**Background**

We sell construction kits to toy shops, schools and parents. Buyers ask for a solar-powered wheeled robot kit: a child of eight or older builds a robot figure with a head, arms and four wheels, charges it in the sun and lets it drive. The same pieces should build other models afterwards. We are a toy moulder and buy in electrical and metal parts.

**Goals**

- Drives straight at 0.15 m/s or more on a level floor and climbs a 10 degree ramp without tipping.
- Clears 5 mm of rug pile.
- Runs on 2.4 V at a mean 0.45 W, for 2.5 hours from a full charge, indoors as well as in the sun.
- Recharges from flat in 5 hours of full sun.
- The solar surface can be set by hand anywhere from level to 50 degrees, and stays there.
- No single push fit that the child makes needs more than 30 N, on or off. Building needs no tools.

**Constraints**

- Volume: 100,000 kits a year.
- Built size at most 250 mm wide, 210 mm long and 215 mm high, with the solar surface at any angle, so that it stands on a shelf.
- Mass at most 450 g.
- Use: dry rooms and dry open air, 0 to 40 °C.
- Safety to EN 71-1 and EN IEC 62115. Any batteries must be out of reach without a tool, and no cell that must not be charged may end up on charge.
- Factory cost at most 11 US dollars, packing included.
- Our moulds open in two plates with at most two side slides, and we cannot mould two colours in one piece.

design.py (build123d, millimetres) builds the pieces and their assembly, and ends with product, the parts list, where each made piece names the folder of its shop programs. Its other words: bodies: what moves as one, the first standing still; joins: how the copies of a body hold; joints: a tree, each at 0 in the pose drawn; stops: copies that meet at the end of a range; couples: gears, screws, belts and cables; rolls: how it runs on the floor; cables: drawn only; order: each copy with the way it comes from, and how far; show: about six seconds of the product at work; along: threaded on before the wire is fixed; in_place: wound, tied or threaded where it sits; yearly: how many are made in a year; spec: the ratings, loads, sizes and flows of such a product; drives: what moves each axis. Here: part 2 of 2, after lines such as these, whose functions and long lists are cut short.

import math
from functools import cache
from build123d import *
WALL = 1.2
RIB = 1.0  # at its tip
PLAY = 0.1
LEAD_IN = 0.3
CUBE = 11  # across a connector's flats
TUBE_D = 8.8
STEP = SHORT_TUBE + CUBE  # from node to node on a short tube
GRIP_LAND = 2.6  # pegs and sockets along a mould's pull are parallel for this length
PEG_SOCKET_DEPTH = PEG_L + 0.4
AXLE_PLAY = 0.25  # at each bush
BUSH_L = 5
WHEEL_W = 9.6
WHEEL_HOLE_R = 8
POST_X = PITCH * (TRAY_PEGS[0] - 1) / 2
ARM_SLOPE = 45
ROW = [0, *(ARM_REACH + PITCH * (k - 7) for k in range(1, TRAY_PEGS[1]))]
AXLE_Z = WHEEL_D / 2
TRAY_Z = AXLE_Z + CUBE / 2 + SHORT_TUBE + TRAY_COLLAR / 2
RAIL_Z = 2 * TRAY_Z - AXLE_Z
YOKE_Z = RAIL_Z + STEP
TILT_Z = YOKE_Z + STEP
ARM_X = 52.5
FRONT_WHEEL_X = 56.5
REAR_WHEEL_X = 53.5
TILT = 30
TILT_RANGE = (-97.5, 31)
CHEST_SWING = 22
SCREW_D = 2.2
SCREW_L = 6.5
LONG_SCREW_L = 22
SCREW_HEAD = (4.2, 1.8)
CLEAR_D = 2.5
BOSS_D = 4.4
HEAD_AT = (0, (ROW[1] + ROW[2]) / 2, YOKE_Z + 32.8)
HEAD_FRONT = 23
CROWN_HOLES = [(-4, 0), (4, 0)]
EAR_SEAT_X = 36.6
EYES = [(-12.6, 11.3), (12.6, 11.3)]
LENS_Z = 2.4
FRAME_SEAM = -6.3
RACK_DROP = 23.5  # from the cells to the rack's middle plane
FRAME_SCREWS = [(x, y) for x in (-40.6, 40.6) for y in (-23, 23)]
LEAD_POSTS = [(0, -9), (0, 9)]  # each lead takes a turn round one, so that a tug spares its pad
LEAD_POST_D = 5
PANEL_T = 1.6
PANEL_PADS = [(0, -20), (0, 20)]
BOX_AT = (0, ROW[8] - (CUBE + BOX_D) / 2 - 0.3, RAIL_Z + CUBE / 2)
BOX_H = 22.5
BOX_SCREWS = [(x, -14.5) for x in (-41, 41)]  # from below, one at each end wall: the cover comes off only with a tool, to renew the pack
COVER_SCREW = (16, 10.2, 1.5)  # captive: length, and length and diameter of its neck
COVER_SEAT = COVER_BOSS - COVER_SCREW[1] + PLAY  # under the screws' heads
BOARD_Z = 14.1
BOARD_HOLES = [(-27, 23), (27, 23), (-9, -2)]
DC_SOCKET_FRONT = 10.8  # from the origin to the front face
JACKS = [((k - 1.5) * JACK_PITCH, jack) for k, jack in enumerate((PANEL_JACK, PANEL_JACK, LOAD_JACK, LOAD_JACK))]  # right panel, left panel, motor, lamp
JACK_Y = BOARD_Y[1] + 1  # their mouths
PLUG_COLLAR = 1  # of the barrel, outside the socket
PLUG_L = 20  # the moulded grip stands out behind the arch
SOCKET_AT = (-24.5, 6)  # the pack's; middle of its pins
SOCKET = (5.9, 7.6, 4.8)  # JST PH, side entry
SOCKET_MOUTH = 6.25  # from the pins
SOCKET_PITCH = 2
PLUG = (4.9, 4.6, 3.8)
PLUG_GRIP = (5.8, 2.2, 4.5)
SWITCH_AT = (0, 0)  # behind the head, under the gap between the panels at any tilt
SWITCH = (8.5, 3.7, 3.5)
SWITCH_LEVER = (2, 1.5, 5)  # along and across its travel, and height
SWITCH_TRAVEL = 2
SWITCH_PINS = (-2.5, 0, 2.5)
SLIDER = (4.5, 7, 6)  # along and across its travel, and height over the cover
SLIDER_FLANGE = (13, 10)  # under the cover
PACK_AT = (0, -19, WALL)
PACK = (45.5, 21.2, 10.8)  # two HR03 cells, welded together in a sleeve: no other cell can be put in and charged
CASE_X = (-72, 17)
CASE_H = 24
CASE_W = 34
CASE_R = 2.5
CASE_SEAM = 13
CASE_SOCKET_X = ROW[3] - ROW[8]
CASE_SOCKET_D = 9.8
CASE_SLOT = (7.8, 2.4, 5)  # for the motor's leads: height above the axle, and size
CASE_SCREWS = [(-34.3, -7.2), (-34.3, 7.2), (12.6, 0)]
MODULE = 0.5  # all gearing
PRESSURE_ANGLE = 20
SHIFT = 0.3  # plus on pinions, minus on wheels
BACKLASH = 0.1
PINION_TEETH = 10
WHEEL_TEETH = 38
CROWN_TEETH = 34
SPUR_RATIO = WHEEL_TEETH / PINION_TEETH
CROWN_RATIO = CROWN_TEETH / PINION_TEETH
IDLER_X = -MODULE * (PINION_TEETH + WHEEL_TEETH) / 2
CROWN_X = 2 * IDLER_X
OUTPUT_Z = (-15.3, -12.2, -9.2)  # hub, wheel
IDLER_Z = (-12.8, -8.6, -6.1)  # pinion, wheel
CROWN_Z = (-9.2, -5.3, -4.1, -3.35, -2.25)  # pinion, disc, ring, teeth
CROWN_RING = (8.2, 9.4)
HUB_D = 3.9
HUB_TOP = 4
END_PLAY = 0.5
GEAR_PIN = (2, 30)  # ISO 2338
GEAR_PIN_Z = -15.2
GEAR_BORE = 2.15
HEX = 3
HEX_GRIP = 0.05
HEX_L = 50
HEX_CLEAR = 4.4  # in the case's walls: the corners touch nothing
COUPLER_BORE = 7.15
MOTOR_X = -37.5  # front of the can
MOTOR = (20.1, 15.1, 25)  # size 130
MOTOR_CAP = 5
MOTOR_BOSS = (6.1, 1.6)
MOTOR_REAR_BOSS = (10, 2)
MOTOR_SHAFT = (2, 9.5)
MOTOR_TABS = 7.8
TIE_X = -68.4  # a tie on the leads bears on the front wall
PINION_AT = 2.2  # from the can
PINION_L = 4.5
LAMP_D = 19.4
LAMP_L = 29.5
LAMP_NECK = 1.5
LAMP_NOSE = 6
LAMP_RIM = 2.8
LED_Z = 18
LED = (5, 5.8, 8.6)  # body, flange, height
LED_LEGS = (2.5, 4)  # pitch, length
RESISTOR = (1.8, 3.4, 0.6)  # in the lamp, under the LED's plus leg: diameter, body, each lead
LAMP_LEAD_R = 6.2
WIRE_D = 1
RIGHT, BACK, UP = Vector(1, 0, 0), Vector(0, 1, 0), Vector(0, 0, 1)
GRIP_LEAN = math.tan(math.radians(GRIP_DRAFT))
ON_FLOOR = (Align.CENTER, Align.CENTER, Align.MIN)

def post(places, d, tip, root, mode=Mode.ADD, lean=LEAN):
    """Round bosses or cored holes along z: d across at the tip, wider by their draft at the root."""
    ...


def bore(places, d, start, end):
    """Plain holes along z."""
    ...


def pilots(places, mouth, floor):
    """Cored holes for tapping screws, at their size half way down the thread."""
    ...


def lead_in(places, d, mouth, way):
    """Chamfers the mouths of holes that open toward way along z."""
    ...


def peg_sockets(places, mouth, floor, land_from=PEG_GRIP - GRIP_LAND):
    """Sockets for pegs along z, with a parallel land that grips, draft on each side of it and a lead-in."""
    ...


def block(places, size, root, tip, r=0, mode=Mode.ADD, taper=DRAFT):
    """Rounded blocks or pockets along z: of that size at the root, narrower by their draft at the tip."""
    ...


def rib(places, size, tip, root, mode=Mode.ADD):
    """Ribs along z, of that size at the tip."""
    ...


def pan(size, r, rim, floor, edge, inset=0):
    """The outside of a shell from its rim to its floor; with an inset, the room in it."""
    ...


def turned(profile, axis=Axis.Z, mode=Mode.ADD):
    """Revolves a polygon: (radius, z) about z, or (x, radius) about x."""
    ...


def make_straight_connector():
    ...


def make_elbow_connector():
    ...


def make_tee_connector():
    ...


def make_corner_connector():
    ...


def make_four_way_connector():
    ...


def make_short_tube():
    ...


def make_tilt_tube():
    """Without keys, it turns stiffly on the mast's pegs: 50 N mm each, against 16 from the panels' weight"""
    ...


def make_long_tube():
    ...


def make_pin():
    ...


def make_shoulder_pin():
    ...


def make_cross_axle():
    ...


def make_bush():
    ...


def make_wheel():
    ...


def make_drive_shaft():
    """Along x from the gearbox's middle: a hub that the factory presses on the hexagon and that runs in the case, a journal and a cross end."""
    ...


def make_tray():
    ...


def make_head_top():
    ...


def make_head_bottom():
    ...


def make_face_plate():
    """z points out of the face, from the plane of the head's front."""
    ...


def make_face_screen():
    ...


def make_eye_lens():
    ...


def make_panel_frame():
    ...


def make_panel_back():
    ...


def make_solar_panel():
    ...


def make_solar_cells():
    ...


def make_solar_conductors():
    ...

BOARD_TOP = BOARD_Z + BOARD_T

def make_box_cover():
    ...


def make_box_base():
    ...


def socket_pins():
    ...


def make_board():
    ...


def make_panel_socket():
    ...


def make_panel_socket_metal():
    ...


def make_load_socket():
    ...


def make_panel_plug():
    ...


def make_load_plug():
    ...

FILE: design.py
def make_pack_socket():
    """On the board, about its row of pins; the mouth looks along +y."""
    with BuildPart() as body:
        with Locations((0, SOCKET_MOUTH - SOCKET[1] / 2, 0)):
            Box(*SOCKET, align=ON_FLOOR)
        with Locations((0, SOCKET_MOUTH - PLUG[1] / 2, SOCKET[2] / 2)):
            Box(*PLUG, mode=Mode.SUBTRACT)
            Box(1, PLUG[1], SOCKET[2], align=ON_FLOOR, mode=Mode.SUBTRACT)  # keyway
        with Locations((-SOCKET_PITCH / 2, 0, 0), (SOCKET_PITCH / 2, 0, 0)):
            Box(0.5, 0.5, 6.8)
    return body.part


def make_pack_plug():
    with BuildPart() as body:
        with Locations((0, SOCKET_MOUTH - PLUG[1] / 2, SOCKET[2] / 2)):
            Box(PLUG[0] + 0.06, PLUG[1], PLUG[2] + 0.06)
            Box(0.9, PLUG[1], SOCKET[2] / 2 - 0.15, align=ON_FLOOR)  # key
        with Locations((0, SOCKET_MOUTH + PLUG_GRIP[1] / 2, SOCKET[2] / 2)):
            Box(*PLUG_GRIP)
    return body.part


def make_switch_body():
    with BuildPart() as body:
        Box(*SWITCH, align=ON_FLOOR)
        with Locations((0, 0, SWITCH[2])):
            Box(SWITCH_LEVER[0] + SWITCH_TRAVEL + 0.2, SWITCH_LEVER[1] + 0.2, 2, mode=Mode.SUBTRACT)
        with Locations(*[(x, 0, -1.2) for x in SWITCH_PINS]):
            Box(0.6, 0.4, 4)
    return body.part


def make_switch_lever():
    with BuildPart() as body:
        with Locations((-SWITCH_TRAVEL / 2, 0, SWITCH[2] - 0.95)):
            Box(SWITCH_LEVER[0], SWITCH_LEVER[1], SWITCH_LEVER[2] + 0.95, align=ON_FLOOR)
    return body.part


SLIDER_Z = BOX_H - WALL - LEAD_IN - RIB - BOARD_TOP  # the underside of its flange, over the board


def make_slider():
    """Pressed on the switch's lever; its flange keeps it under the cover."""
    top, seat = BOX_H + SLIDER[2] - BOARD_TOP - SLIDER_Z, SWITCH[2] + SWITCH_LEVER[2] - SLIDER_Z
    with BuildPart() as body:
        block([(0, 0)], SLIDER_FLANGE, 0, RIB, 1.5)
        block([(0, 0)], SLIDER[:2], RIB, top, 1.5, taper=4)
        fillet(body.faces().sort_by(Axis.Z)[-1].edges(), 0.8)
        block([(0, 0)], [s - 0.04 for s in SWITCH_LEVER[:2]], 1, seat, mode=Mode.SUBTRACT, taper=0)
        block([(0, 0)], [s + 0.56 for s in SWITCH_LEVER[:2]], 0, 1, mode=Mode.SUBTRACT, taper=math.degrees(math.atan(0.3)))
    return body.part


def make_battery_pack():
    with BuildPart() as body:
        with BuildSketch(Plane.YZ):
            with Locations((0, PACK[2] / 2)):
                SlotOverall(*PACK[1:])
        extrude(amount=PACK[0] / 2, both=True)
        fillet([edge for face in body.faces().filter_by(Axis.X) for edge in face.edges()], 0.6)
    return body.part


def tapping_screw(length):
    d, height = SCREW_HEAD
    with BuildPart() as body:
        turned([(0, -length), (0.2, -length), (SCREW_D / 2, 0.8 * SCREW_D - length), (SCREW_D / 2, 0), (d / 2, 0), (d / 2, 1), (d / 3, height), (0, height)])
        with Locations(Location((0, 0, height)), Location((0, 0, height), (0, 0, 90))):
            Box(2, 0.5, 2, mode=Mode.SUBTRACT)
    return body.part


def make_screw():
    return tapping_screw(SCREW_L)


def make_long_screw():
    return tapping_screw(LONG_SCREW_L)


def make_cover_screw():
    length, neck, neck_d = COVER_SCREW
    with BuildPart() as body:
        add(tapping_screw(length))
        turned([(neck_d / 2, 0), (SCREW_D, 0), (SCREW_D, -neck), (neck_d / 2, -neck)], mode=Mode.SUBTRACT)
    return body.part


# ---- Gearbox
def tooth_angle(teeth, shift, r):
    """Half the angle that a tooth fills at radius r."""
    pressure, pitch = math.radians(PRESSURE_ANGLE), MODULE * teeth / 2
    there = math.acos(min(pitch * math.cos(pressure) / r, 1))
    thick = MODULE * (math.pi / 2 + 2 * shift * math.tan(pressure)) - BACKLASH / 2
    return thick / (2 * pitch) + math.tan(pressure) - pressure - math.tan(there) + there


def spur_teeth(teeth, start, end):
    """Involute teeth from start to end along z. A wheel has a tooth on its x axis, a pinion a gap."""
    pinion = teeth == PINION_TEETH
    shift, pitch = SHIFT if pinion else -SHIFT, MODULE * teeth / 2
    root, tip = pitch + MODULE * (shift - 1.25), pitch + MODULE * (shift + (0.9 if pinion else 1))
    foot = max(pitch * math.cos(math.radians(PRESSURE_ANGLE)), root)
    radii = [foot, (2 * foot + tip) / 3, tip]
    at = lambda r, a: (r * math.cos(a), r * math.sin(a))
    with BuildSketch(Plane.XY.offset(start)) as outline:
        with BuildLine():
            for k in range(teeth):
                middle, step = (k + pinion / 2) * math.tau / teeth, math.tau / teeth
                rise, fall = ([at(r, middle + way * tooth_angle(teeth, shift, r)) for r in radii] for way in (-1, 1))
                gap = [at(root, middle + tooth_angle(teeth, shift, foot)), at(root, middle + step - tooth_angle(teeth, shift, foot))]
                ThreePointArc(*rise)
                Line(rise[-1], fall[-1])
                ThreePointArc(*fall)
                Polyline(*([fall[0], *gap, at(foot, middle + step - tooth_angle(teeth, shift, foot))] if foot > root else gap))
        make_face()
    extrude(outline.sketch, end - start, dir=UP)


def make_motor_pinion():
    with BuildPart() as body:
        spur_teeth(PINION_TEETH, 0, PINION_L)
        bore([(0, 0)], MOTOR_SHAFT[0] - 0.05, 0, PINION_L)
        lead_in([(0, 0)], MOTOR_SHAFT[0] - 0.2, 0, -1)
        lead_in([(0, 0)], MOTOR_SHAFT[0] - 0.2, PINION_L, 1)
    return body.part


def crown_tooth_section(radius):
    """A crown tooth at that radius: the rack that the motor's pinion rolls on there."""
    rolling = radius / CROWN_RATIO
    slope = math.tan(math.acos(math.cos(math.radians(PRESSURE_ANGLE)) * MODULE * PINION_TEETH / 2 / rolling))
    thick = math.tau * radius / CROWN_TEETH - 2 * rolling * tooth_angle(PINION_TEETH, SHIFT, rolling) - BACKLASH
    (root, foot), (tip, land) = ((z, min(thick / 2 + (-z - rolling) * slope, 0.7)) for z in CROWN_Z[3:])
    with BuildSketch(Plane.YZ.offset(radius)) as section:
        Polygon((-foot, root - 0.2), (foot, root - 0.2), (foot, root), (land, tip), (-land, tip), (-foot, root), align=None)
    return section.sketch


def make_crown_gear():
    low, disc, top, ring, _ = CROWN_Z
    with BuildPart() as tooth:
        loft([crown_tooth_section(r) for r in CROWN_RING], ruled=True)
    with BuildPart() as body:
        inner, outer = CROWN_RING[0] - 0.2, CROWN_RING[1] + PLAY
        turned([(0, disc), (outer, disc), (outer, ring), (inner, ring), (inner - 0.3, top), (HUB_D / 2 + 0.2, top), (HUB_D / 2, HUB_TOP), (0, HUB_TOP)])
        spur_teeth(PINION_TEETH, low, disc)
        with PolarLocations(0, CROWN_TEETH):
            add(tooth.part)
        bore([(0, 0)], GEAR_BORE, low, HUB_TOP)
    return body.part


def make_idler_gear():
    low, wheel, top = IDLER_Z
    with BuildPart() as body:
        spur_teeth(PINION_TEETH, low, wheel)
        spur_teeth(WHEEL_TEETH, wheel, top)
        turned([(HUB_D / 2 + 1, top), (HUB_D / 2 + 1.2, top - 1), (7.2, top - 1), (7.4, top)], mode=Mode.SUBTRACT)
        post([(0, 0)], HUB_D, HUB_TOP, top)
        bore([(0, 0)], GEAR_BORE, low, HUB_TOP)
    return body.part


def make_output_gear():
    low, wheel, top = OUTPUT_Z
    with BuildPart() as body:
        spur_teeth(WHEEL_TEETH, wheel, top)
        post([(0, 0)], 2 * HEX + 0.4, low, wheel)
        turned([(HEX + 0.2, top), (HEX + 0.4, top - 1.4), (7.2, top - 1.4), (7.4, top)], mode=Mode.SUBTRACT)
        with BuildSketch(Plane.XY.offset(low)):
            RegularPolygon((HEX - HEX_GRIP) / 2, 6, major_radius=False)
        extrude(amount=top - low, mode=Mode.SUBTRACT)
        lead_in([(0, 0)], HEX + 0.2, top, 1)
    return body.part


def make_output_shaft():
    with BuildPart() as body:
        with BuildSketch():
            RegularPolygon(HEX / 2, 6, major_radius=False)
        extrude(amount=HEX_L / 2, both=True)
    return body.part


def make_gear_pin():
    with BuildPart() as body:
        Cylinder(GEAR_PIN[0] / 2, GEAR_PIN[1], align=ON_FLOOR)
        chamfer(body.edges().filter_by(GeomType.CIRCLE), 0.2)
    return body.part


def case_body(way, inset=0):
    return Pos(sum(CASE_X) / 2, 0) * pan((CASE_X[1] - CASE_X[0], CASE_H), CASE_R + 0.5, CASE_SEAM, way * CASE_W / 2, CASE_R, inset)


def case_half(way):
    """What case and lid share: shell, socket, axle bearing and, the motor's cradle."""
    outside, floor, socket = way * CASE_W / 2, way * (CASE_W / 2 - WALL), [(CASE_SOCKET_X, 0)]
    mouth, meet, rear = way * (POST_X - CUBE / 2), max(way, 0) * PLAY, MOTOR_X - MOTOR[2]
    with BuildPart() as half:
        add(case_body(way))
        post(socket, CASE_SOCKET_D, mouth, outside - way * 0.5)
        post([(0, 0)], CASE_SOCKET_D, mouth - way * LEAD_IN, outside)
        add(case_body(way, WALL), mode=Mode.SUBTRACT)
        peg_sockets(socket, mouth, outside)
        rib([(MOTOR_X + RIB / 2 + 0.2, 0)], (RIB, 2 * CASE_SCREWS[1][1]), meet, floor)
        rib([(rear - RIB / 2 - 0.2, 0)], (RIB, MOTOR_REAR_BOSS[0] + 2.6), meet, floor)
        rib([(MOTOR_X - MOTOR[2] / 2, y) for y in (-3.5, 3.5)], (MOTOR[2] + 1, RIB), way * MOTOR[1] / 2 + meet / 2, floor)
        for x, (d, _) in ((MOTOR_X, MOTOR_BOSS), (rear, MOTOR_REAR_BOSS)):
            with Locations((x, 0, 0)):
                Cylinder(d / 2 + 0.02, 4, rotation=(0, 90, 0), mode=Mode.SUBTRACT)
        post(CASE_SCREWS, BOSS_D, 0, floor)
        bearing = outside + way * (LEAD_IN + GRIP_LAND)  # parallel at the wall, with draft beyond
        bore([(0, 0)], COUPLER_BORE, outside, bearing)
        post([(0, 0)], COUPLER_BORE, bearing, mouth, Mode.SUBTRACT, GRIP_LEAN)
        bore([(0, 0)], HEX_CLEAR, floor, outside)
    return half.part


def lead_slot():
    """The way of the motor's leads through the case's front wall."""
    with BuildPart() as slot:
        with BuildSketch(Plane.YZ.offset(CASE_X[0] + WALL + 0.4)):
            with Locations((CASE_SLOT[0], 0)):
                RectangleRounded(*CASE_SLOT[1:], 0.8)
        extrude(amount=-CASE_H)
    return slot.part


def make_gear_case():
    floor, pins = WALL - CASE_W / 2, [(IDLER_X, 0), (CROWN_X, 0)]
    with BuildPart() as body:
        add(case_half(-1))
        rib([(x, math.copysign(CASE_H / 2 - WALL - 1.1, y)) for x, y in CASE_SCREWS[:2]], (2, 2.4), 0, floor)  # ties the bosses to the walls
        rib([(CASE_X[1] - WALL - 1.1, 0)], (2.4, 2.4), 0, floor)
        pilots(CASE_SCREWS, 0, floor + 3)
        for place, seat in zip(pins, (IDLER_Z[0], CROWN_Z[0])):
            post([place], BOSS_D - 0.2, seat - PLAY, floor)
            bore([place], GEAR_PIN[0] - 0.02, seat, GEAR_PIN_Z)
            lead_in([place], GEAR_PIN[0] - 0.2, seat - PLAY, 1)
        add(lead_slot(), mode=Mode.SUBTRACT)
    return body.part


def make_gear_case_lid():
    floor, pins, thrust = CASE_W / 2 - WALL, [(IDLER_X, 0), (CROWN_X, 0)], HUB_TOP + END_PLAY - PLAY
    with BuildPart() as body:
        add(case_half(1))
        post(CASE_SCREWS, CLEAR_D - 0.1, 0, CASE_W / 2, Mode.SUBTRACT)
        post(pins, BOSS_D - 0.2, thrust, floor)
        post(pins, GEAR_PIN[0] + 0.03, floor - 0.3, thrust, Mode.SUBTRACT)
        lead_in(pins, GEAR_PIN[0] + 0.1, thrust, -1)
        edge = CASE_H / 2 - WALL  # four fingers set the lid in the case
        fingers = [(x, way) for x in (-54, -6) for way in (-1, 1)]
        block([(x, way * (edge - 0.5)) for x, way in fingers], (4, 1.4), floor + 0.3, CASE_SEAM)
        block([(x, way * (edge - 0.6)) for x, way in fingers], (3.9, 1.1), CASE_SEAM, CASE_SEAM - 2, taper=3)
    return body.part


def motor_outline(z, smaller=0):
    with BuildSketch(Plane.XY.offset(z)) as outline:
        Circle((MOTOR[0] - smaller) / 2)
        Rectangle(MOTOR[0], MOTOR[1] - smaller, mode=Mode.INTERSECT)
    return outline.sketch


def make_motor():
    with BuildPart() as body:
        extrude(motor_outline(0), MOTOR_CAP - MOTOR[2])
        fillet(body.faces().sort_by(Axis.Z)[-1].edges(), 0.9)
        extrude(motor_outline(MOTOR_CAP - MOTOR[2], 1), -MOTOR_CAP)  # end cap
        post([(0, 0)], MOTOR_BOSS[0], MOTOR_BOSS[1], 0, lean=0)
        post([(0, 0)], MOTOR_REAR_BOSS[0], -MOTOR[2] - MOTOR_REAR_BOSS[1], -MOTOR[2], lean=0)
        bore([(0, 0)], MOTOR_SHAFT[0] + 0.04, -2.6, MOTOR_BOSS[1])
        with Locations((-MOTOR_TABS, 0, -MOTOR[2] - 1.5), (MOTOR_TABS, 0, -MOTOR[2] - 1.5)):
            Box(0.4, 2, 3)  # terminals
    return body.part


def make_motor_shaft():
    with BuildPart() as body:
        post([(0, 0)], MOTOR_SHAFT[0], -2.5, MOTOR_SHAFT[1], lean=0)
        chamfer(body.edges().group_by(Axis.Z)[-1], 0.2)
    return body.part


def make_cable_tie():
    """Drawn tight round two leads that run along x."""
    with BuildPart() as body:
        with BuildSketch(Plane.YZ):
            SlotOverall(2 * WIRE_D + 2.2, WIRE_D + 2.1, rotation=90)
            SlotOverall(2 * WIRE_D + 0.2, WIRE_D + 0.1, rotation=90, mode=Mode.SUBTRACT)
        extrude(amount=1.25, both=True)
        with Locations((0, 0, WIRE_D + 0.4)):  # head
            Box(4.4, 4, 3.4, align=ON_FLOOR)
    return body.part


# ---- Lamp, along z from the underside of its base
def make_lamp_base():
    middle, spigot, roof = [(0, 0)], LAMP_D - 2 * WALL - PLAY, PEG_SOCKET_DEPTH - LAMP_NECK
    with BuildPart() as body:
        post(middle, LAMP_D, WALL, 0, lean=0)
        fillet(body.edges().sort_by(Axis.Z)[0], 1)
        post(middle, spigot, WALL + LAMP_RIM, WALL, lean=0)
        chamfer(body.edges().sort_by(Axis.Z)[-1], LEAD_IN)
        post(middle, spigot - 2 * WALL, WALL, WALL + LAMP_RIM, Mode.SUBTRACT)
        post(middle, TUBE_D - 0.2, roof + WALL, WALL)
        post(middle, LED[1] + 2 * RIB, LED_Z + 1.4, roof + WALL)  # a slit stem holds the LED
        post(middle, LED[1] - 0.9, roof + WALL, LED_Z, Mode.SUBTRACT)
        bore(middle, LED[1] - 0.08, LED_Z, LED_Z + 1.4)
        block([(0, LED[1] / 2)], (3.4, LED[1]), LED_Z + 1.4, roof + WALL, mode=Mode.SUBTRACT)
        post(middle, TUBE_D, -LAMP_NECK, 0)
        peg_sockets(middle, -LAMP_NECK, roof)
        with BuildSketch():  # for the leads
            with Locations((0, LAMP_LEAD_R)):
                SlotOverall(3.6, 1.8)
        extrude(amount=WALL, mode=Mode.SUBTRACT)
    return body.part


def make_lamp_cap():
    with BuildPart() as body:
        post([(0, 0)], LAMP_D - 0.7, LAMP_L, WALL, lean=0.35 / (LAMP_L - WALL))
        fillet(body.edges().sort_by(Axis.Z)[-1], LAMP_NOSE)
        with BuildPart(mode=Mode.SUBTRACT) as room:
            post([(0, 0)], LAMP_D - 2 * WALL - 0.9, LAMP_L - WALL, WALL + LAMP_RIM, lean=0.3 / (LAMP_L - 2 * WALL - LAMP_RIM))
            fillet(room.edges().sort_by(Axis.Z)[-1], LAMP_NOSE - WALL)
        bore([(0, 0)], LAMP_D - 2 * WALL, WALL, WALL + LAMP_RIM)
        post([(0, 0)], WALL, LED_Z + LED[2] + PLAY, LAMP_L - WALL, lean=GRIP_LEAN)  # holds the LED down
    return body.part


def make_led():
    d, flange, height = LED
    with BuildPart() as body:
        Cylinder(d / 2, height, align=ON_FLOOR)
        fillet(body.edges().sort_by(Axis.Z)[-1], d / 2 - 0.1)
        Cylinder(flange / 2, 1, align=ON_FLOOR)
        with Locations(*[(way * LED_LEGS[0] / 2, 0, -LED_LEGS[1] / 2) for way in (-1, 1)]):
            Box(0.5, 0.5, LED_LEGS[1])
    return body.part


def make_resistor():
    """From the end of its upper lead down."""
    d, length, lead = RESISTOR
    with BuildPart() as body:
        post([(0, 0)], d, -lead, -lead - length, lean=0)
        fillet(body.edges().filter_by(GeomType.CIRCLE), 0.4)
        post([(0, 0)], 0.45, 0, -2 * lead - length, lean=0)
    return body.part


SIDES = (-1, 1)


def sloping(degrees):
    """A way in the robot's side view: 0 rearward, 90 up."""
    return Vector(0, math.cos(math.radians(degrees)), math.sin(math.radians(degrees)))


def place(at, x_dir, z_dir):
    return Plane(at, x_dir=x_dir, z_dir=z_dir).location


def node(kind, at, a, b):
    """A connector with its first peg along a, and b square to that in the plane of its pegs."""
    return f"{kind} connector", place(at, a, a.cross(b))


def corner(at, a, b, third):
    return node("Corner", at, a, b) if a.cross(b).dot(third) > 0 else node("Corner", at, b, a)


def between(piece, connector, b):
    """A tube from a connector toward b, with its keys in the peg's flutes."""
    a, frame = connector.position, Plane(connector)
    return piece, place((a + b) / 2, b - a, frame.x_dir if abs((b - a).dot(frame.z_dir)) > 1 else frame.z_dir)


UP_BACK, UP_FRONT = sloping(ARM_SLOPE), sloping(180 - ARM_SLOPE)
SLOPE, SUNWARD = sloping(TILT), sloping(TILT + 90)
PIVOT = Vector(0, ROW[8], TILT_Z)
HEAD = Location(HEAD_AT)
BOX = Location(BOX_AT)
GEARBOX = place((0, ROW[8], AXLE_Z), BACK, RIGHT)
MOTOR_PLACE = GEARBOX * place((MOTOR_X, 0, 0), BACK, RIGHT)
FACE_PLACE = HEAD * place((0, -HEAD_FRONT, 0), RIGHT, -BACK)
SWITCH_PLACE = BOX * Location((*SWITCH_AT, BOARD_TOP), (0, 0, 90))
SOCKET_PLACE = BOX * Location((*SOCKET_AT, BOARD_TOP), (0, 0, 90))
JACK_PLACES = [BOX * place((x, JACK_Y, BOARD_Z - jack["axis"]), -RIGHT, BACK) for x, jack in JACKS]
DC_SOCKET_PLACES = [BOX * place((x, JACK_Y - DC_SOCKET_FRONT, BOARD_Z), RIGHT, -UP) for x, _ in JACKS[:2]]
PANEL_PLACES = {s: place(PIVOT + RIGHT * s * 2 * STEP + SUNWARD * RACK_DROP, RIGHT, SUNWARD) for s in SIDES}
LAMP = place(Vector(ARM_X, 0, RAIL_Z) + UP_FRONT * (CUBE / 2 + LAMP_NECK), RIGHT, UP_FRONT)
CHEST_PIN = Vector(0, ROW[1] - CUBE / 2, YOKE_Z)

# Connectors, by what they do and their side
KIT = {
    ("bridge", 0): node("Tee", (0, ROW[1], RAIL_Z), RIGHT, UP),
    ("chest", 0): node("Straight", (0, ROW[1], YOKE_Z), UP, RIGHT),
    ("yoke", 0): node("Tee", (0, ROW[2], YOKE_Z), RIGHT, UP),
    ("arch", 0): node("Tee", (0, ROW[8], YOKE_Z), RIGHT, UP),
    ("mast", 0): node("Tee", PIVOT, RIGHT, -UP),
}
for s in SIDES:
    x, inward = s * POST_X, RIGHT * -s
    shoulder = Vector(s * ARM_X, ROW[7], RAIL_Z)
    elbow = shoulder - UP_BACK * 2 * STEP
    hand = elbow + UP_FRONT * 2 * STEP
    rack = PIVOT - inward * STEP
    KIT |= {
        ("axle", s): node("Elbow", (x, 0, AXLE_Z), UP, BACK),  # its free peg points rearward, clear of the floor
        ("handle", s): node("Straight", (x, 0, RAIL_Z), UP, BACK),
        ("sill front", s): corner((x, ROW[3], AXLE_Z), inward, BACK, UP),
        ("sill rear", s): node("Elbow", (x, ROW[8], AXLE_Z), UP, -BACK),
        ("bridge", s): node("Elbow", (x, ROW[1], RAIL_Z), -UP, inward),
        ("rail front", s): node("Tee", (x, ROW[2], RAIL_Z), UP, BACK),
        ("rail rear", s): node("Elbow", (x, ROW[7], RAIL_Z), -UP, -BACK),
        ("yoke", s): node("Elbow", (x, ROW[2], YOKE_Z), -UP, inward),
        ("back", s): node("Straight", (x, ROW[8], RAIL_Z), UP, BACK),
        ("arch", s): node("Elbow", (x, ROW[8], YOKE_Z), -UP, inward),
        ("shoulder", s): node("Tee", shoulder, UP_BACK, UP_FRONT),
        ("shoulder tip", s): node("Straight", shoulder + UP_FRONT * STEP, UP_FRONT, UP_BACK),
        ("upper arm", s): node("Straight", shoulder - UP_BACK * STEP, UP_BACK, UP_FRONT),
        ("elbow", s): node("Elbow", elbow, UP_BACK, UP_FRONT),
        ("hand", s): node("Elbow" if s < 0 else "Straight", hand, -UP_FRONT, UP_BACK),
        ("ear", s): node("Elbow", Vector(HEAD_AT) - inward * (EAR_SEAT_X + CUBE / 2), UP_BACK, UP_FRONT),
        ("pivot", s): node("Tee", rack, SLOPE, inward),
        ("inner low", s): corner(rack - SLOPE * STEP, SLOPE, -inward, SUNWARD),
        ("inner high", s): node("Four-way", rack + SLOPE * STEP, -RIGHT, -SLOPE),
        ("outer low", s): corner(rack - inward * 2 * STEP - SLOPE * STEP, SLOPE, inward, SUNWARD),
        ("outer high", s): corner(rack - inward * 2 * STEP + SLOPE * STEP, -SLOPE, inward, SUNWARD),
    }

# Tubes, by the two things that they join
TUBES = {("chest post", 0): (("bridge", 0), ("chest", 0)), ("mast post", 0): (("arch", 0), ("mast", 0)), ("rack tie", 0): (("inner high", -1), ("inner high", 1))}
LOWER_POSTS = ("axle", "sill front", "sill rear")
UPPER_POSTS = ("handle", "bridge", "rail front", "rail rear", "back")
for s in SIDES:
    TUBES |= {(f"{top} post", s): ((top, s), "Tray-1") for top in LOWER_POSTS + UPPER_POSTS}
    TUBES |= {(f"{bar} tube", s): ((bar, s), (bar, 0)) for bar in ("bridge", "yoke", "arch")}
    TUBES[("tilt tube", s)] = (("pivot", s), ("mast", 0))
    TUBES |= {(name, s): ((a, s), (b, s)) for name, a, b in [
        ("sill", "sill front", "sill rear"), ("rail", "rail front", "rail rear"), ("yoke post", "rail front", "yoke"), ("arch post", "back", "arch"),
        ("shoulder tube", "shoulder", "shoulder tip"), ("high arm tube", "shoulder", "upper arm"), ("low arm tube", "upper arm", "elbow"), ("forearm", "elbow", "hand"),
        ("low rack tube", "pivot", "inner low"), ("high rack tube", "pivot", "inner high"),
        ("low rack rail", "inner low", "outer low"), ("high rack rail", "inner high", "outer high"), ("outer rack rail", "outer low", "outer high")]}
for key, (first, second) in TUBES.items():
    a = KIT[first][1].position
    b = KIT[second][1].position if second in KIT else a + UP * math.copysign(STEP, TRAY_Z - a.Z)
    KIT[key] = between("Tilt tube" if key[0] == "tilt tube" else "Long tube" if (b - a).length > 1.5 * STEP else "Short tube", KIT[first][1], b)
KIT[("grip", 0)] = between("Long tube", KIT["handle", -1][1], KIT["handle", 1][1].position)


def kit_places(piece):
    return [at for name, at in KIT.values() if name == piece]


def copy(role, side=0):
    """The name of a connector's or tube's copy."""
    piece = KIT[role, side][0]
    return f"{piece}-{[key for key, (name, _) in KIT.items() if name == piece].index((role, side)) + 1}"


def on_axle(x, y, z, turn=0):
    return place((x, y, z), BACK, RIGHT) * Rotation(0, 0, turn)


BUSH_X = POST_X + (CUBE + BUSH_L) / 2 + AXLE_PLAY
HAND_BUSH_X = ARM_X + (CUBE + BUSH_L) / 2 + AXLE_PLAY
SCREW_PLACES = [
    *[HEAD * Pos(x, y, WALL) for x, y in CROWN_HOLES],
    *[BOX * Pos(x, y, BOARD_TOP) for x, y in BOARD_HOLES],
    *[PANEL_PLACES[s] * Location((x, y, FRAME_SEAM - WALL), (180, 0, 0)) for s in SIDES for x, y in FRAME_SCREWS],
]

if __name__ == "__main__":
    straight, elbow, tee, corner_piece, four_way = make_straight_connector(), make_elbow_connector(), make_tee_connector(), make_corner_connector(), make_four_way_connector()
    short_tube, long_tube, wheel, axle, bush, drive_shaft = make_short_tube(), make_long_tube(), make_wheel(), make_cross_axle(), make_bush(), make_drive_shaft()
    pin, shoulder_pin, lens, frame, back = make_pin(), make_shoulder_pin(), make_eye_lens(), make_panel_frame(), make_panel_back()
    panel, cells, conductors = make_solar_panel(), make_solar_cells(), make_solar_conductors()
    panel_socket, panel_plug, load_socket, load_plug = make_panel_socket(), make_panel_plug(), make_load_socket(), make_load_plug()
    socket_metal, tilt_tube, gear_pin, screw, long_screw = make_panel_socket_metal(), make_tilt_tube(), make_gear_pin(), make_screw(), make_long_screw()
    cover_screw = make_cover_screw()
    assembly = Compound(children=[
        Location((0, ROW[-1] / 2, TRAY_Z)) * make_tray(),  # Tray-1
        *[at * short_tube for at in kit_places("Short tube")],  # Short tube
        *[at * long_tube for at in kit_places("Long tube")],  # Long tube
        *[at * tilt_tube for at in kit_places("Tilt tube")],  # Tilt tube
        *[at * straight for at in kit_places("Straight connector")],  # Straight connector
        *[at * elbow for at in kit_places("Elbow connector")],  # Elbow connector
        *[at * tee for at in kit_places("Tee connector")],  # Tee connector
        *[at * corner_piece for at in kit_places("Corner connector")],  # Corner connector
        *[at * four_way for at in kit_places("Four-way connector")],  # Four-way connector
        *[on_axle(s * x, y, AXLE_Z, 45) * wheel for x, y in ((FRONT_WHEEL_X, 0), (REAR_WHEEL_X, ROW[8])) for s in SIDES],  # Wheel
        place(CHEST_PIN - BACK * WHEEL_W / 2 - UP * WHEEL_HOLE_R, RIGHT, -BACK) * wheel,  # Wheel-5
        *[Pos(0, 0, z) * axle for z in (AXLE_Z, RAIL_Z)],  # Cross axle
        *[on_axle(s * x, 0, z) * bush for x, z in ((BUSH_X, AXLE_Z), (BUSH_X, RAIL_Z), (HAND_BUSH_X, RAIL_Z)) for s in SIDES],  # Bush
        *[place((0, ROW[8], AXLE_Z), RIGHT * s, UP) * drive_shaft for s in SIDES],  # Drive shaft
        place(CHEST_PIN, BACK, UP) * pin,  # Chest pin-1
        *[HEAD * place((s * EAR_SEAT_X, 0, 0), RIGHT * s, UP) * pin for s in SIDES],  # Ear pin
        *[place((s * (POST_X + ARM_X) / 2, ROW[7], RAIL_Z), RIGHT, BACK) * shoulder_pin for s in SIDES],  # Shoulder pin
        HEAD * make_head_top(),  # Head top-1
        HEAD * make_head_bottom(),  # Head bottom-1
        FACE_PLACE * make_face_plate(),  # Face plate-1
        FACE_PLACE * Pos(0, 0, PLAY + WALL) * make_face_screen(),  # Face screen-1
        *[FACE_PLACE * Pos(x, y, LENS_Z) * lens for x, y in EYES],  # Eye lens
        *[PANEL_PLACES[s] * frame for s in SIDES],  # Panel frame
        *[PANEL_PLACES[s] * back for s in SIDES],  # Panel back
        *[PANEL_PLACES[s] * panel for s in SIDES],  # Solar panel
        *[PANEL_PLACES[s] * cells for s in SIDES],  # Solar cells
        *[PANEL_PLACES[s] * conductors for s in SIDES],  # Solar conductors
        BOX * make_box_cover(),  # Box cover-1
        BOX * make_box_base(),  # Box base-1
        BOX * Pos(0, 0, BOARD_Z) * make_board(),  # Board-1
        *[at * panel_socket for at in DC_SOCKET_PLACES],  # Panel socket
        *[at * socket_metal for at in DC_SOCKET_PLACES],  # Panel socket metal
        *[at * panel_plug for at in JACK_PLACES[:2]],  # Panel plug
        *[at * load_socket for at in JACK_PLACES[2:]],  # Load socket
        *[at * load_plug for at in JACK_PLACES[2:]],  # Load plug
        SOCKET_PLACE * make_pack_socket(),  # Pack socket-1
        SOCKET_PLACE * make_pack_plug(),  # Pack plug-1
        SWITCH_PLACE * make_switch_body(),  # Switch body-1
        SWITCH_PLACE * make_switch_lever(),  # Switch lever-1
        SWITCH_PLACE * Pos(-SWITCH_TRAVEL / 2, 0, SLIDER_Z) * make_slider(),  # Slider-1
        BOX * Pos(PACK_AT) * make_battery_pack(),  # Battery pack-1

        *[BOX * Location((x, y, COVER_SEAT), (180, 0, 0)) * cover_screw for x, y in BOX_SCREWS],  # Cover screw
        GEARBOX * make_gear_case(),  # Gear case-1
        GEARBOX * make_gear_case_lid(),  # Gear case lid-1
        MOTOR_PLACE * make_motor(),  # Motor-1
        MOTOR_PLACE * make_motor_shaft(),  # Motor shaft-1
        MOTOR_PLACE * Location((0, 0, PINION_AT), (0, 0, 90)) * make_motor_pinion(),  # Motor pinion-1
        GEARBOX * Pos(CROWN_X, 0, 0) * make_crown_gear(),  # Crown gear-1
        GEARBOX * Pos(IDLER_X, 0, 0) * make_idler_gear(),  # Idler gear-1
        GEARBOX * make_output_gear(),  # Output gear-1
        GEARBOX * make_output_shaft(),  # Output shaft-1
        *[GEARBOX * Pos(x, 0, GEAR_PIN_Z) * gear_pin for x in (IDLER_X, CROWN_X)],  # Gear pin
        *[GEARBOX * Pos(x, y, CASE_W / 2) * long_screw for x, y in CASE_SCREWS],  # Long screw
        GEARBOX * Pos(TIE_X, CASE_SLOT[0], 0) * make_cable_tie(),  # Cable tie-1
        LAMP * make_lamp_base(),  # Lamp base-1
        LAMP * make_lamp_cap(),  # Lamp cap-1
        LAMP * Pos(0, 0, LED_Z) * make_led(),  # LED-1
        LAMP * Pos(LED_LEGS[0] / 2, 0, LED_Z - LED_LEGS[1]) * make_resistor(),  # Resistor-1
        *[at * screw for at in SCREW_PLACES],  # Screw
    ])


def copies(piece, *numbers):
    return [f"{piece}-{n}" for n in numbers]


def both(*roles):
    return [copy(role, s) for role in roles for s in SIDES]


def number(side):
    return SIDES.index(side) + 1


def put(what, way=None, travel=15):
    """A step of the assembly: what goes in, from which way and how far."""
    return {"put": [what] if isinstance(what, str) else what} | ({"from": list(way), "travel": travel} if way else {})


def group(name, *steps):
    return {"group": name, "steps": list(steps)}


def made(piece, material, finish):
    return {piece: {"folder": piece.lower().replace(" ", "_").replace("-", "_"), "material": material, "finish": finish}}


def bought(piece, name, material, finish, grams, **more):
    return {piece: {"bought": name, "material": material, "finish": finish, "grams": grams, **more}}


def hinge(name, moves, at, axis, on="frame", **more):
    return {"name": name, "type": "hinge", "on": on, "moves": moves, "at": list(at), "axis": list(axis), **more}


def side_steps(s):
    """The groups that are built for one side."""
    n, out, c = number(s), RIGHT * s, lambda role: copy(role, s)
    screws = copies("Screw", *range(2 + 4 * n, 6 + 4 * n))
    return [
        group(f"sill {n}", put(c("sill front")), put(c("sill"), BACK), put(c("sill rear"), BACK)),
        group(f"rail {n}", put(c("rail front")), put(c("rail"), BACK), put(c("rail rear"), BACK)),
        group(f"arm {n}", put(c("elbow")), put(c("forearm"), UP_FRONT), put(c("hand"), UP_FRONT), put(c("low arm tube"), UP_BACK), put(c("upper arm"), UP_BACK),
              put(c("high arm tube"), UP_BACK), put(c("shoulder"), UP_BACK), put(c("shoulder tube"), UP_FRONT), put(c("shoulder tip"), UP_FRONT)),
        group(f"cells {n}", put([f"Solar panel-{n}", f"Solar cells-{n}", f"Solar conductors-{n}"])),
        group(f"panel {n}", put(f"Panel frame-{n}"), put(f"@cells {n}", -SUNWARD), put(f"Panel back-{n}", -SUNWARD), put(screws, -SUNWARD)),
        group(f"rack end {n}", put(c("outer rack rail")), put(c("outer low"), -SLOPE), put(c("outer high"), SLOPE)),
        group(f"rack side {n}", put(c("pivot")), put(c("low rack tube"), -SLOPE), put(c("inner low"), -SLOPE), put(c("high rack tube"), SLOPE), put(c("inner high"), SLOPE),
              put([c("low rack rail"), c("high rack rail")], out), put(f"@rack end {n}", out), put(f"@panel {n}", SUNWARD)),
    ]


def outward(name, travel=15):
    """One step a side, each from its own side."""
    return [put(name(s), RIGHT * s, travel) for s in SIDES]


def cross_bar(bar):
    return group(bar, put(copy(bar)), *outward(lambda s: copy(f"{bar} tube", s)), *outward(lambda s: copy(bar, s)))


def wire(pole, *points):
    """A lead, red for pole 1 and black for -1, through (body, point) pairs."""
    ways = [(b[1] - a[1]).normalized() for a, b in zip(points, points[1:])]
    ways = [ways[0], *[(a + b).normalized() for a, b in zip(ways, ways[1:])], ways[-1]]
    return {"d": WIRE_D, "finish": "red pvc" if pole > 0 else "black pvc", "through": [[body, list(at), list(way)] for (body, at), way in zip(points, ways)]}


def on(body, at, *points):
    return [(body, (at * Pos(*point)).position) for point in points]


def turn_round(centre, r, start, sweep, top, bottom, steps=6):
    """A lead's turn about an upright post, from an angle and sinking as it goes."""
    return [(centre[0] + r * math.cos(math.radians(start + sweep * k / steps)), centre[1] + r * math.sin(math.radians(start + sweep * k / steps)), top + (bottom - top) * k / steps) for k in range(steps + 1)]


def into_plug(socket, pole, rise):
    """The last bend of a lead behind the box, into its plug's tail: it comes from above (rise 1) or from below."""
    x, tail = -pole * 0.55, PLUG_COLLAR + PLUG_L
    return on("frame", JACK_PLACES[socket], (x, rise * 8.5, tail + 1.5), (x, rise * 4.5, tail + 5.5), (x, 0.3 * rise, tail + 2), (x, 0, tail))


def panel_lead(s, pole):
    """From its pad round a post, out of the panel's back, over the tilt tube, and in a slack bow down behind the mast."""
    n, pad, y = number(s) - 1, PANEL_PADS[pole > 0][1], pole * 0.7
    turn = turn_round(LEAD_POSTS[pole > 0], (LEAD_POST_D + WIRE_D) / 2 + 0.2, 90 - 90 * pole, -360, -3.2, -5.4)
    inside = on("panels", PANEL_PLACES[s], (0, pad, -PANEL_T - 0.4), (pole * 2.2, pad - pole * 4, -3), *turn, (pole * 1.6, pole * 3.4, -6.2), (0, y, -9), (-s * 2, y, -12.8), (-s * 8, y, -14), (-s * 38, y, -14), (-s * 45, y + 5, -16.5), (-s * 50, y + 7, -23))
    plug = JACKS[n][0]
    mast = [(x + pole * 0.6, ROW[8] + y, TILT_Z + z) for x, y, z in [(s * 11, 12.5, -6), (s * 9 + (plug - s * 9) * 0.3, 11, -17), (plug - 2, 6.3, -28), (plug - 1.5, 6.6, -35), (plug, 11, -39.3)]]
    return wire(pole, *inside, *on("frame", Location(), *mast), *into_plug(n, pole, 1))


def motor_lead(pole):
    """From its terminal through the tie, out of the slot in the case's front, back over the case and up behind the tray."""
    x, y, z, top = MOTOR_X - MOTOR[2] - 3, pole * MOTOR_TABS, pole * 0.52, CASE_H / 2 + 1
    inside = [] if pole > 0 else [(x - 2.6, y + 1.5, -1.5), (x - 3, -1, -4), (x - 0.5, 5, -5), (x + 0.2, CASE_SLOT[0], -2.6)]
    inside += [(TIE_X + 1.6, CASE_SLOT[0], z), (TIE_X, CASE_SLOT[0], z)]
    run = [(CASE_X[0] + 0.6, CASE_SLOT[0], z), (CASE_X[0] - 3.5, top - 1, z), (CASE_X[0], top + 2.6, z), (CASE_X[0] + 12, top + 0.5, z), (-30, top, z + 3), (-4, top, z + 5), (4, top + 0.5, z + 5), (10.5, top + 7, z + 6), (11.5, 36, z + 7), (13, 54, z + 7)]
    return wire(pole, *on("frame", GEARBOX, (x, y, 0), *inside, *run), *into_plug(2, pole, -1))


def lamp_lead(pole):
    """From the LED once round the socket's boss, out of the lamp's base, along the left arm with a turn round it, and round the rear post."""
    x, elbow = pole * 0.7, KIT["elbow", 1][1].position
    turn = turn_round((0, 0), 5.6 - 0.55 * pole, 135, 280, 8, 4)
    z = LED_Z - LED_LEGS[1] - (RESISTOR[1] + 2 * RESISTOR[2] if pole > 0 else 0)
    inside = on("frame", LAMP, (pole * LED_LEGS[0] / 2, 0, z), (x, 2.2, (z + 8.4) / 2), (x, 5, (z + 3 * 8.6) / 4), *turn, (x, LAMP_LEAD_R, 1.8), (x, LAMP_LEAD_R, -1))
    forearm = [(a, b, out + x) for a, b, out in [(2 * STEP - 6, 6.3, 1.5), (40, 5.8, 3), (14, 6, 3)]]
    wound = [(a, b + x, out) for a, out, b in turn_round((0, 0), TUBE_D / 2 + 0.9, 60, 330, 10, 23)]
    upper_arm = [(a, b, out + x) for a, b, out in [(6.8, STEP, 4), (6, 50, 5), (8, 2 * STEP, 7), (10, 2 * STEP + 10, 3)]]
    arm = [elbow + UP_FRONT * a + UP_BACK * b + RIGHT * out for a, b, out in forearm + wound + upper_arm]
    return wire(pole, *inside, *[("frame", at) for at in arm], *on("frame", Location(), (40, ROW[8] + 8 + x, 81 + x), (28, ROW[8] + 11 + x, 80 + x)), *into_plug(3, pole, -1))


def pack_lead(pole):
    """From the pack's end, in a bow to its plug on the board."""
    x, y, z = -PACK[0] / 2, PACK_AT[1] - pole * 0.6, PACK_AT[2] + PACK[2] / 2
    px, py, pz = SOCKET_AT[0] - SOCKET_MOUTH - PLUG_GRIP[1], socket_pins()[pole < 0][1], BOARD_TOP + SOCKET[2] / 2
    return wire(pole, *on("frame", BOX, (x, y, z), (x - 5, y, z + 0.5), (px - 4 - pole * 0.7, y + 8, z + 4), (px - 7 - pole * 0.9, py - 5 - pole, pz - 1), (px - 3.5, py, pz), (px, py, pz)))


YELLOW, BLUE, GREEN, GREY, WHITE, PURPLE = (f"{c} plastic" for c in ("#efc43a", "#86c4e2", "#98cc1c", "#d0d0d2", "#e2e2e4", "#9340b8"))
POM = "acetal (POM)"
PANEL_NAME = "small solar panel 2.5 V 0.55 W, 75 x 75 x 1.6, five cells"
MOTOR_NAME = "small brushed DC motor 130, 2.4 V, 5000 rpm, knurled shaft"
SWITCH_NAME = "slide switch SPDT, 8.5 x 3.7, 2 mm travel, lever 5, 0.5 A"
DC_SOCKET_NAME = "DC barrel socket 3.5 x 1.35, for boards, 12 V 1 A"
RACK = [copy("rack tie"), *both("tilt tube", "pivot", "inner low", "inner high", "outer low", "outer high", "low rack tube", "high rack tube", "low rack rail", "high rack rail", "outer rack rail")]
SOCKETS = [*copies("Panel socket", 1, 2), *copies("Load socket", 1, 2)]
SOCKET_METALS = copies("Panel socket metal", 1, 2)
ON_PEGS = [[copy(*key), copy(*end) if end in KIT else end, "press"] for key, ends in TUBES.items() for end in ends if not (key[0] == "tilt tube" and end == ("mast", 0))]

product = {
    "name": "Solar-powered wheeled robot, toy construction kit",
    "yearly": 100000,
    "pieces": {
        **made("Tray", "ABS", GREEN), **made("Short tube", "PP", GREY), **made("Long tube", "PP", GREY), **made("Tilt tube", "PP", WHITE),
        **made("Straight connector", "ABS", YELLOW), **made("Elbow connector", "ABS", BLUE), **made("Tee connector", "ABS", BLUE),
        **made("Corner connector", "ABS", BLUE), **made("Four-way connector", "ABS", BLUE),
        **made("Wheel", "ABS", PURPLE), **made("Cross axle", POM, "#b2b3b7 plastic"), **made("Bush", POM, GREEN), **made("Drive shaft", POM, GREEN),
        "Chest pin": {"folder": "pin", "material": POM, "finish": YELLOW}, "Ear pin": {"folder": "pin", "material": POM, "finish": WHITE}, **made("Shoulder pin", POM, YELLOW),
        **made("Head top", "ABS", WHITE), **made("Head bottom", "ABS", WHITE), **made("Face plate", "ABS", WHITE),
        **made("Face screen", "ABS", "#39358c plastic"), **made("Eye lens", "ABS", "#2f5fd0 plastic"),
        **made("Panel frame", "ABS", GREEN), **made("Panel back", "ABS", GREEN),
        **made("Box cover", "ABS", BLUE), **made("Box base", "ABS", BLUE), **made("Slider", "ABS", YELLOW), **made("Board", "FR4", "green"),
        **made("Gear case", "ABS", YELLOW), **made("Gear case lid", "ABS", YELLOW),
        **made("Motor pinion", POM, "white plastic"), **made("Crown gear", "PA6", "white plastic"), **made("Idler gear", POM, "white plastic"), **made("Output gear", "PA6", "white plastic"),
        **made("Output shaft", "stainless steel 303", "stainless steel"),
        **made("Lamp base", "ABS", YELLOW), **made("Lamp cap", "ABS", "#efc43a translucent plastic"),
        **bought("Solar panel", PANEL_NAME, "fibreglass and epoxy", "black plastic", 13),
        **bought("Solar cells", PANEL_NAME, "silicon", "#38383e plastic", 2.3),
        **bought("Solar conductors", PANEL_NAME, "tinned copper", "tinned", 0.4),
        **bought("Motor", MOTOR_NAME, "steel", "zinc steel", 16.6), **bought("Motor shaft", MOTOR_NAME, "steel", "steel", 0.27),
        **bought("Switch body", SWITCH_NAME, "zinc steel", "zinc steel", 0.3), **bought("Switch lever", SWITCH_NAME, "pom", "black plastic", 0.04),
        **bought("Battery pack", "NiMH pack 2.4 V 0.6 Ah, two welded AAA cells in a sleeve, with leads", "steel", "green plastic", 20.6),
        **bought("Pack socket", "JST PH socket S2B-PH-K, 2 pins, 2 A", "PA6", "white plastic", 0.15), **bought("Pack plug", "JST PH plug PHR-2 with crimp contacts, 2 A", "PA6", "white plastic", 0.1),
        **bought("Panel socket", DC_SOCKET_NAME, "pbt", "black plastic", 0.41), **bought("Panel socket metal", DC_SOCKET_NAME, "brass, nickel-plated", "nickel", 0.16),
        **bought("Panel plug", "moulded DC barrel plug 3.5 x 1.35, 1 A", "PVC", "black plastic", 1.2),
        **bought("Load socket", "DC barrel socket 2.5 x 0.7, two terminals, 12 V 1 A", "pbt", "black plastic", 0.32), **bought("Load plug", "moulded DC barrel plug 2.5 x 0.7, 1 A", "PVC", "black plastic", 0.8),
        **bought("Resistor", "resistor 47 ohm 0.125 W, axial", "ceramic", "#d8c39a paint", 0.03),
        "LED": {"bought": "LED 5", "finish": "clear"},
        "Gear pin": {"bought": f"ISO2338 {GEAR_PIN[0]}x{GEAR_PIN[1]}"},
        "Screw": {"bought": f"TAPPING {SCREW_D}x{SCREW_L}"}, "Long screw": {"bought": f"TAPPING {SCREW_D}x{LONG_SCREW_L}"},
        **bought("Cover screw", "captive pan-head tapping screw ST2.2 x 16, necked shank", "steel", "zinc steel", 0.45, threads=[{"male": True, "d": SCREW_D, "pitch": -0.8, "from": [0, 0, -COVER_SCREW[1]], "to": [0, 0, -COVER_SCREW[0]]}]),
        **bought("Cable tie", "cable tie 2.5 x 100, cut short", "PA6", "white plastic", 0.07),
    },
    "bodies": {
        "frame": ["Tray-1"],  # with the arms, which the hand shaft locks; the grip tube turns freely on that shaft
        "rear axle": ["Output gear-1", "Output shaft-1", *copies("Drive shaft", 1, 2), *copies("Wheel", 3, 4)],
        "idler": ["Idler gear-1"], "crown": ["Crown gear-1"], "rotor": ["Motor shaft-1", "Motor pinion-1"],
        "front axle": ["Cross axle-1", *copies("Bush", 1, 2), *copies("Wheel", 1, 2)],
        "hand shaft": ["Cross axle-2", *copies("Bush", 3, 4, 5, 6)],
        "chest wheel": ["Wheel-5"], "right ear": [copy("ear", -1)], "left ear": [copy("ear", 1)], "switch lever": ["Switch lever-1", "Slider-1"],
        "panels": [*RACK, *[c for piece in ("Panel frame", "Panel back", "Solar panel", "Solar cells", "Solar conductors") for c in copies(piece, 1, 2)], *copies("Screw", *range(6, 14))],
    },
    "joins": [
        *ON_PEGS,
        *[[f"Panel back-{number(s)}", copy(role, s), "press"] for s in SIDES for role in ("inner low", "inner high", "outer low", "outer high")],
        ["Gear case-1", copy("sill front", -1), "press"], ["Gear case lid-1", copy("sill front", 1), "press"],
        ["Head bottom-1", copy("chest"), "press"], ["Head bottom-1", copy("yoke"), "press"], ["Lamp base-1", copy("hand", 1), "press"],
        *[["Cross axle-1", c, "press"] for c in copies("Bush", 1, 2) + copies("Wheel", 1, 2)],
        *[["Cross axle-2", c, "press"] for c in copies("Bush", 3, 4, 5, 6)],
        *[[f"Drive shaft-{n}", c, "press"] for n in (1, 2) for c in ("Output shaft-1", f"Wheel-{n + 2}")],
        ["Output gear-1", "Output shaft-1", "press"], ["Motor pinion-1", "Motor shaft-1", "press"],
        *[[c, "Gear case-1", "press"] for c in copies("Gear pin", 1, 2)],
        ["Chest pin-1", copy("chest"), "snap"],  # the pins' barbs and the box's catches and jaws are ramped, and let go to a firm pull
        *[[f"Shoulder pin-{number(s)}", copy(role, s), "snap"] for s in SIDES for role in ("rail rear", "shoulder")],
        *[[c, "Face plate-1", "glue"] for c in ("Face screen-1", *copies("Eye lens", 1, 2))],
        ["Box cover-1", "Box base-1", "snap"], *[["Box base-1", c, "snap"] for c in both("rail")],
        *[[c, "Board-1", "solder"] for c in ("Switch body-1", "Pack socket-1", *SOCKETS, *SOCKET_METALS)],
        *[[c.replace("socket", "plug").replace(" metal", ""), c, "press"] for c in ("Pack socket-1", *SOCKET_METALS, *SOCKETS[2:])],  # held by their contacts
        ["Slider-1", "Switch lever-1", "press"], ["Resistor-1", "LED-1", "solder"],
        ["LED-1", "Lamp base-1", "press"], ["Lamp cap-1", "Lamp base-1", "glue"],
    ],
    "joints": [
        hinge("rear axle", "rear axle", (0, ROW[8], AXLE_Z), RIGHT),
        hinge("idler", "idler", (0, ROW[8] + IDLER_X, AXLE_Z), RIGHT),
        hinge("crown", "crown", (0, ROW[8] + CROWN_X, AXLE_Z), RIGHT),
        hinge("rotor", "rotor", MOTOR_PLACE.position, BACK),
        hinge("front axle", "front axle", (0, 0, AXLE_Z), RIGHT),
        hinge("hand shaft", "hand shaft", (0, 0, RAIL_Z), RIGHT),
        hinge("chest wheel", "chest wheel", CHEST_PIN, BACK, range=[-CHEST_SWING, CHEST_SWING], holds_by=["Chest pin-1", "Wheel-5"]),  # it hangs by an outer hole, so it cannot turn round
        *[hinge(ear, ear, KIT["ear", s][1].position, RIGHT, holds_by=[f"Ear pin-{number(s)}", copy("ear", s)]) for s, ear in zip(SIDES, ("right ear", "left ear"))],
        hinge("panel tilt", "panels", PIVOT, RIGHT, range=list(TILT_RANGE), holds_by=[copy("mast"), copy("tilt tube", -1)]),  # both tilt tubes grip their pegs
        {"name": "switch", "type": "slide", "on": "frame", "moves": "switch lever", "at": list(SWITCH_PLACE.position), "axis": list(BACK), "range": [0, SWITCH_TRAVEL]},
    ],
    "stops": [
        {"joint": "panel tilt", "at": TILT_RANGE[0], "between": [copy("inner high", -1), copy("arch", -1)]},
        {"joint": "panel tilt", "at": TILT_RANGE[1], "between": ["Panel frame-1", copy("shoulder tip", -1)]},
        *[{"joint": "chest wheel", "at": way * CHEST_SWING, "between": ["Wheel-5", "Head bottom-1"]} for way in (-1, 1)],
    ],
    "couples": [
        {"follows": "idler", "drive": "rear axle", "ratio": -SPUR_RATIO, "between": ["Idler gear-1", "Output gear-1"]},
        {"follows": "crown", "drive": "idler", "ratio": -SPUR_RATIO, "between": ["Crown gear-1", "Idler gear-1"]},
        {"follows": "rotor", "drive": "crown", "ratio": -CROWN_RATIO, "between": ["Motor pinion-1", "Crown gear-1"]},
    ],
    # 49 to 1 at 70%: the motor gives 0.52 mN m at 0.2 A and stalls at 1.3 mN m; the speed is that without load. A slope of 10 degrees asks 16 mN m at the axle
    "drives": [{"joint": "rear axle", "by": ["Motor-1", "Motor shaft-1"], "rated": 0.018, "peak": 0.045, "speed": 600}],
    "rolls": {"along": list(-BACK), "wheels": [["front axle", "Wheel-1"], ["front axle", "Wheel-2"], ["rear axle", "Wheel-3"], ["rear axle", "Wheel-4"]], "driven_by": "rear axle"},
    # Supply: two panels in series, 5 V 0.22 A, on the two large plugs, through the charger and the 0.5 A fuse to the NiMH pack, 2.4 V
    # The charger is a series transistor and a Schottky diode; a TL431 shuts it at 2.87 V, and lower when the box is warm
    # Switched rail, 2.0 to 2.9 V, 0.5 A at most, on both small plugs: the motor (0.4 A stalled) and the lamp, whose own resistor gives the LED 9 to 19 mA from 2.4 V up
    # A latching cut-out opens this rail at 2.0 V, or after 2 s above 0.25 A; switching off resets it
    "cables": [lead for pole in (1, -1) for lead in (panel_lead(-1, pole), panel_lead(1, pole), motor_lead(pole), lamp_lead(pole), pack_lead(pole))],
    "order": [
        group("output", put("Output shaft-1"), put("Output gear-1", -RIGHT, 25)),
        group("motor", put(["Motor-1", "Motor shaft-1"]), put("Motor pinion-1", BACK)),
        # Each lead is threaded through its hole before it is soldered; the motor's leads get their tie before the motor is seated
        group("gearbox", put("Gear case-1"), put(copies("Gear pin", 1, 2), RIGHT, 35), put("@output", RIGHT, 45), put("Idler gear-1", RIGHT, 45), put("Crown gear-1", RIGHT, 45),
              put("@motor", RIGHT, 45), put("Cable tie-1") | {"in_place": "tied"}, put("Gear case lid-1", RIGHT, 35), put(copies("Long screw", 1, 2, 3), RIGHT, 35),
              *outward(lambda s: f"Drive shaft-{number(s)}")),
        group("face", put("Face plate-1"), put(["Face screen-1", *copies("Eye lens", 1, 2)], -BACK)),
        group("head", put("Head bottom-1"), put("@face", UP, 30), put(copies("Ear pin", 1, 2), UP), put("Head top-1", UP, 30), put(copies("Screw", 1, 2), UP, 40)),
        group("board", put("Board-1"), put("Pack socket-1", UP), put(["Switch body-1", "Switch lever-1"], UP), put(SOCKETS + SOCKET_METALS, -UP), put("Slider-1", UP)),
        group("box", put("Box base-1"), put("@board", UP), put(copies("Screw", 3, 4, 5), UP), put("Battery pack-1", UP), put("Pack plug-1", -RIGHT, 6),
              put("Box cover-1", UP, 30), put(copies("Cover screw", 1, 2), -UP, 25)),
        group("light", put("LED-1"), put("Resistor-1", -UP_FRONT)),
        group("lamp", put("Lamp base-1"), put("@light", UP_FRONT), put("Lamp cap-1", UP_FRONT, 30)),
        *[step for s in SIDES for step in side_steps(s)],
        *[cross_bar(bar) for bar in ("bridge", "yoke", "arch")],
        group("drive", put("@gearbox"), *outward(lambda s: f"@sill {number(s)}", 35)),
        group("rack", put(copy("mast")), *outward(lambda s: copy("tilt tube", s)), put("@rack side 1", -RIGHT), put(copy("rack tie"), RIGHT), put("@rack side 2", RIGHT)),
        put("Tray-1"),
        put(both(*[f"{top} post" for top in LOWER_POSTS]), -UP), put(both(*[f"{top} post" for top in UPPER_POSTS]), UP),
        put("@drive", -UP, 25), put(both("axle"), -UP), put("Cross axle-1", RIGHT, 110),
        *outward(lambda s: f"Bush-{number(s)}", 30), *outward(lambda s: copies("Wheel", number(s), number(s) + 2)),
        put("@rail 1", UP), put("@rail 2", UP), put("@bridge", UP), put(both("handle", "back"), UP), put("@box", UP),
        put([copy("chest post"), *both("yoke post", "arch post")], UP), put(copy("chest"), UP), put("@yoke", UP), put("@arch", UP), put(copy("mast post"), UP),
        put(copy("grip"), -BACK), put("Cross axle-2", RIGHT, 110), *outward(lambda s: f"Bush-{number(s) + 2}", 30),
        *outward(lambda s: f"Shoulder pin-{number(s)}"), *outward(lambda s: f"@arm {number(s)}", 20), *outward(lambda s: f"Bush-{number(s) + 4}"),
        put("Chest pin-1", -BACK), put("Wheel-5", -BACK), put("@head", UP), *outward(lambda s: copy("ear", s)), put("@lamp", UP_FRONT),
        put("@rack", UP), put([c.replace("socket", "plug") for c in SOCKETS], BACK),
    ],
    "show": [
        {"move": {"panel tilt": -40, "chest wheel": CHEST_SWING}, "seconds": 1},
        {"move": {"panel tilt": 25, "chest wheel": -CHEST_SWING, "right ear": 90, "left ear": 90, "hand shaft": 180}, "seconds": 1},
        {"move": {"panel tilt": 0, "chest wheel": 0, "right ear": 0, "left ear": 0, "switch": SWITCH_TRAVEL}, "seconds": 0.7},
        {"light": True, "seconds": 0.3},
        {"move": {"rear axle": 1440}, "seconds": 3, "steady": True},
    ],
    "spec": {"grams": 340, "volts": 2.4, "watts": 0.45, "run_hours": 2.5, "use": "toy"},
}
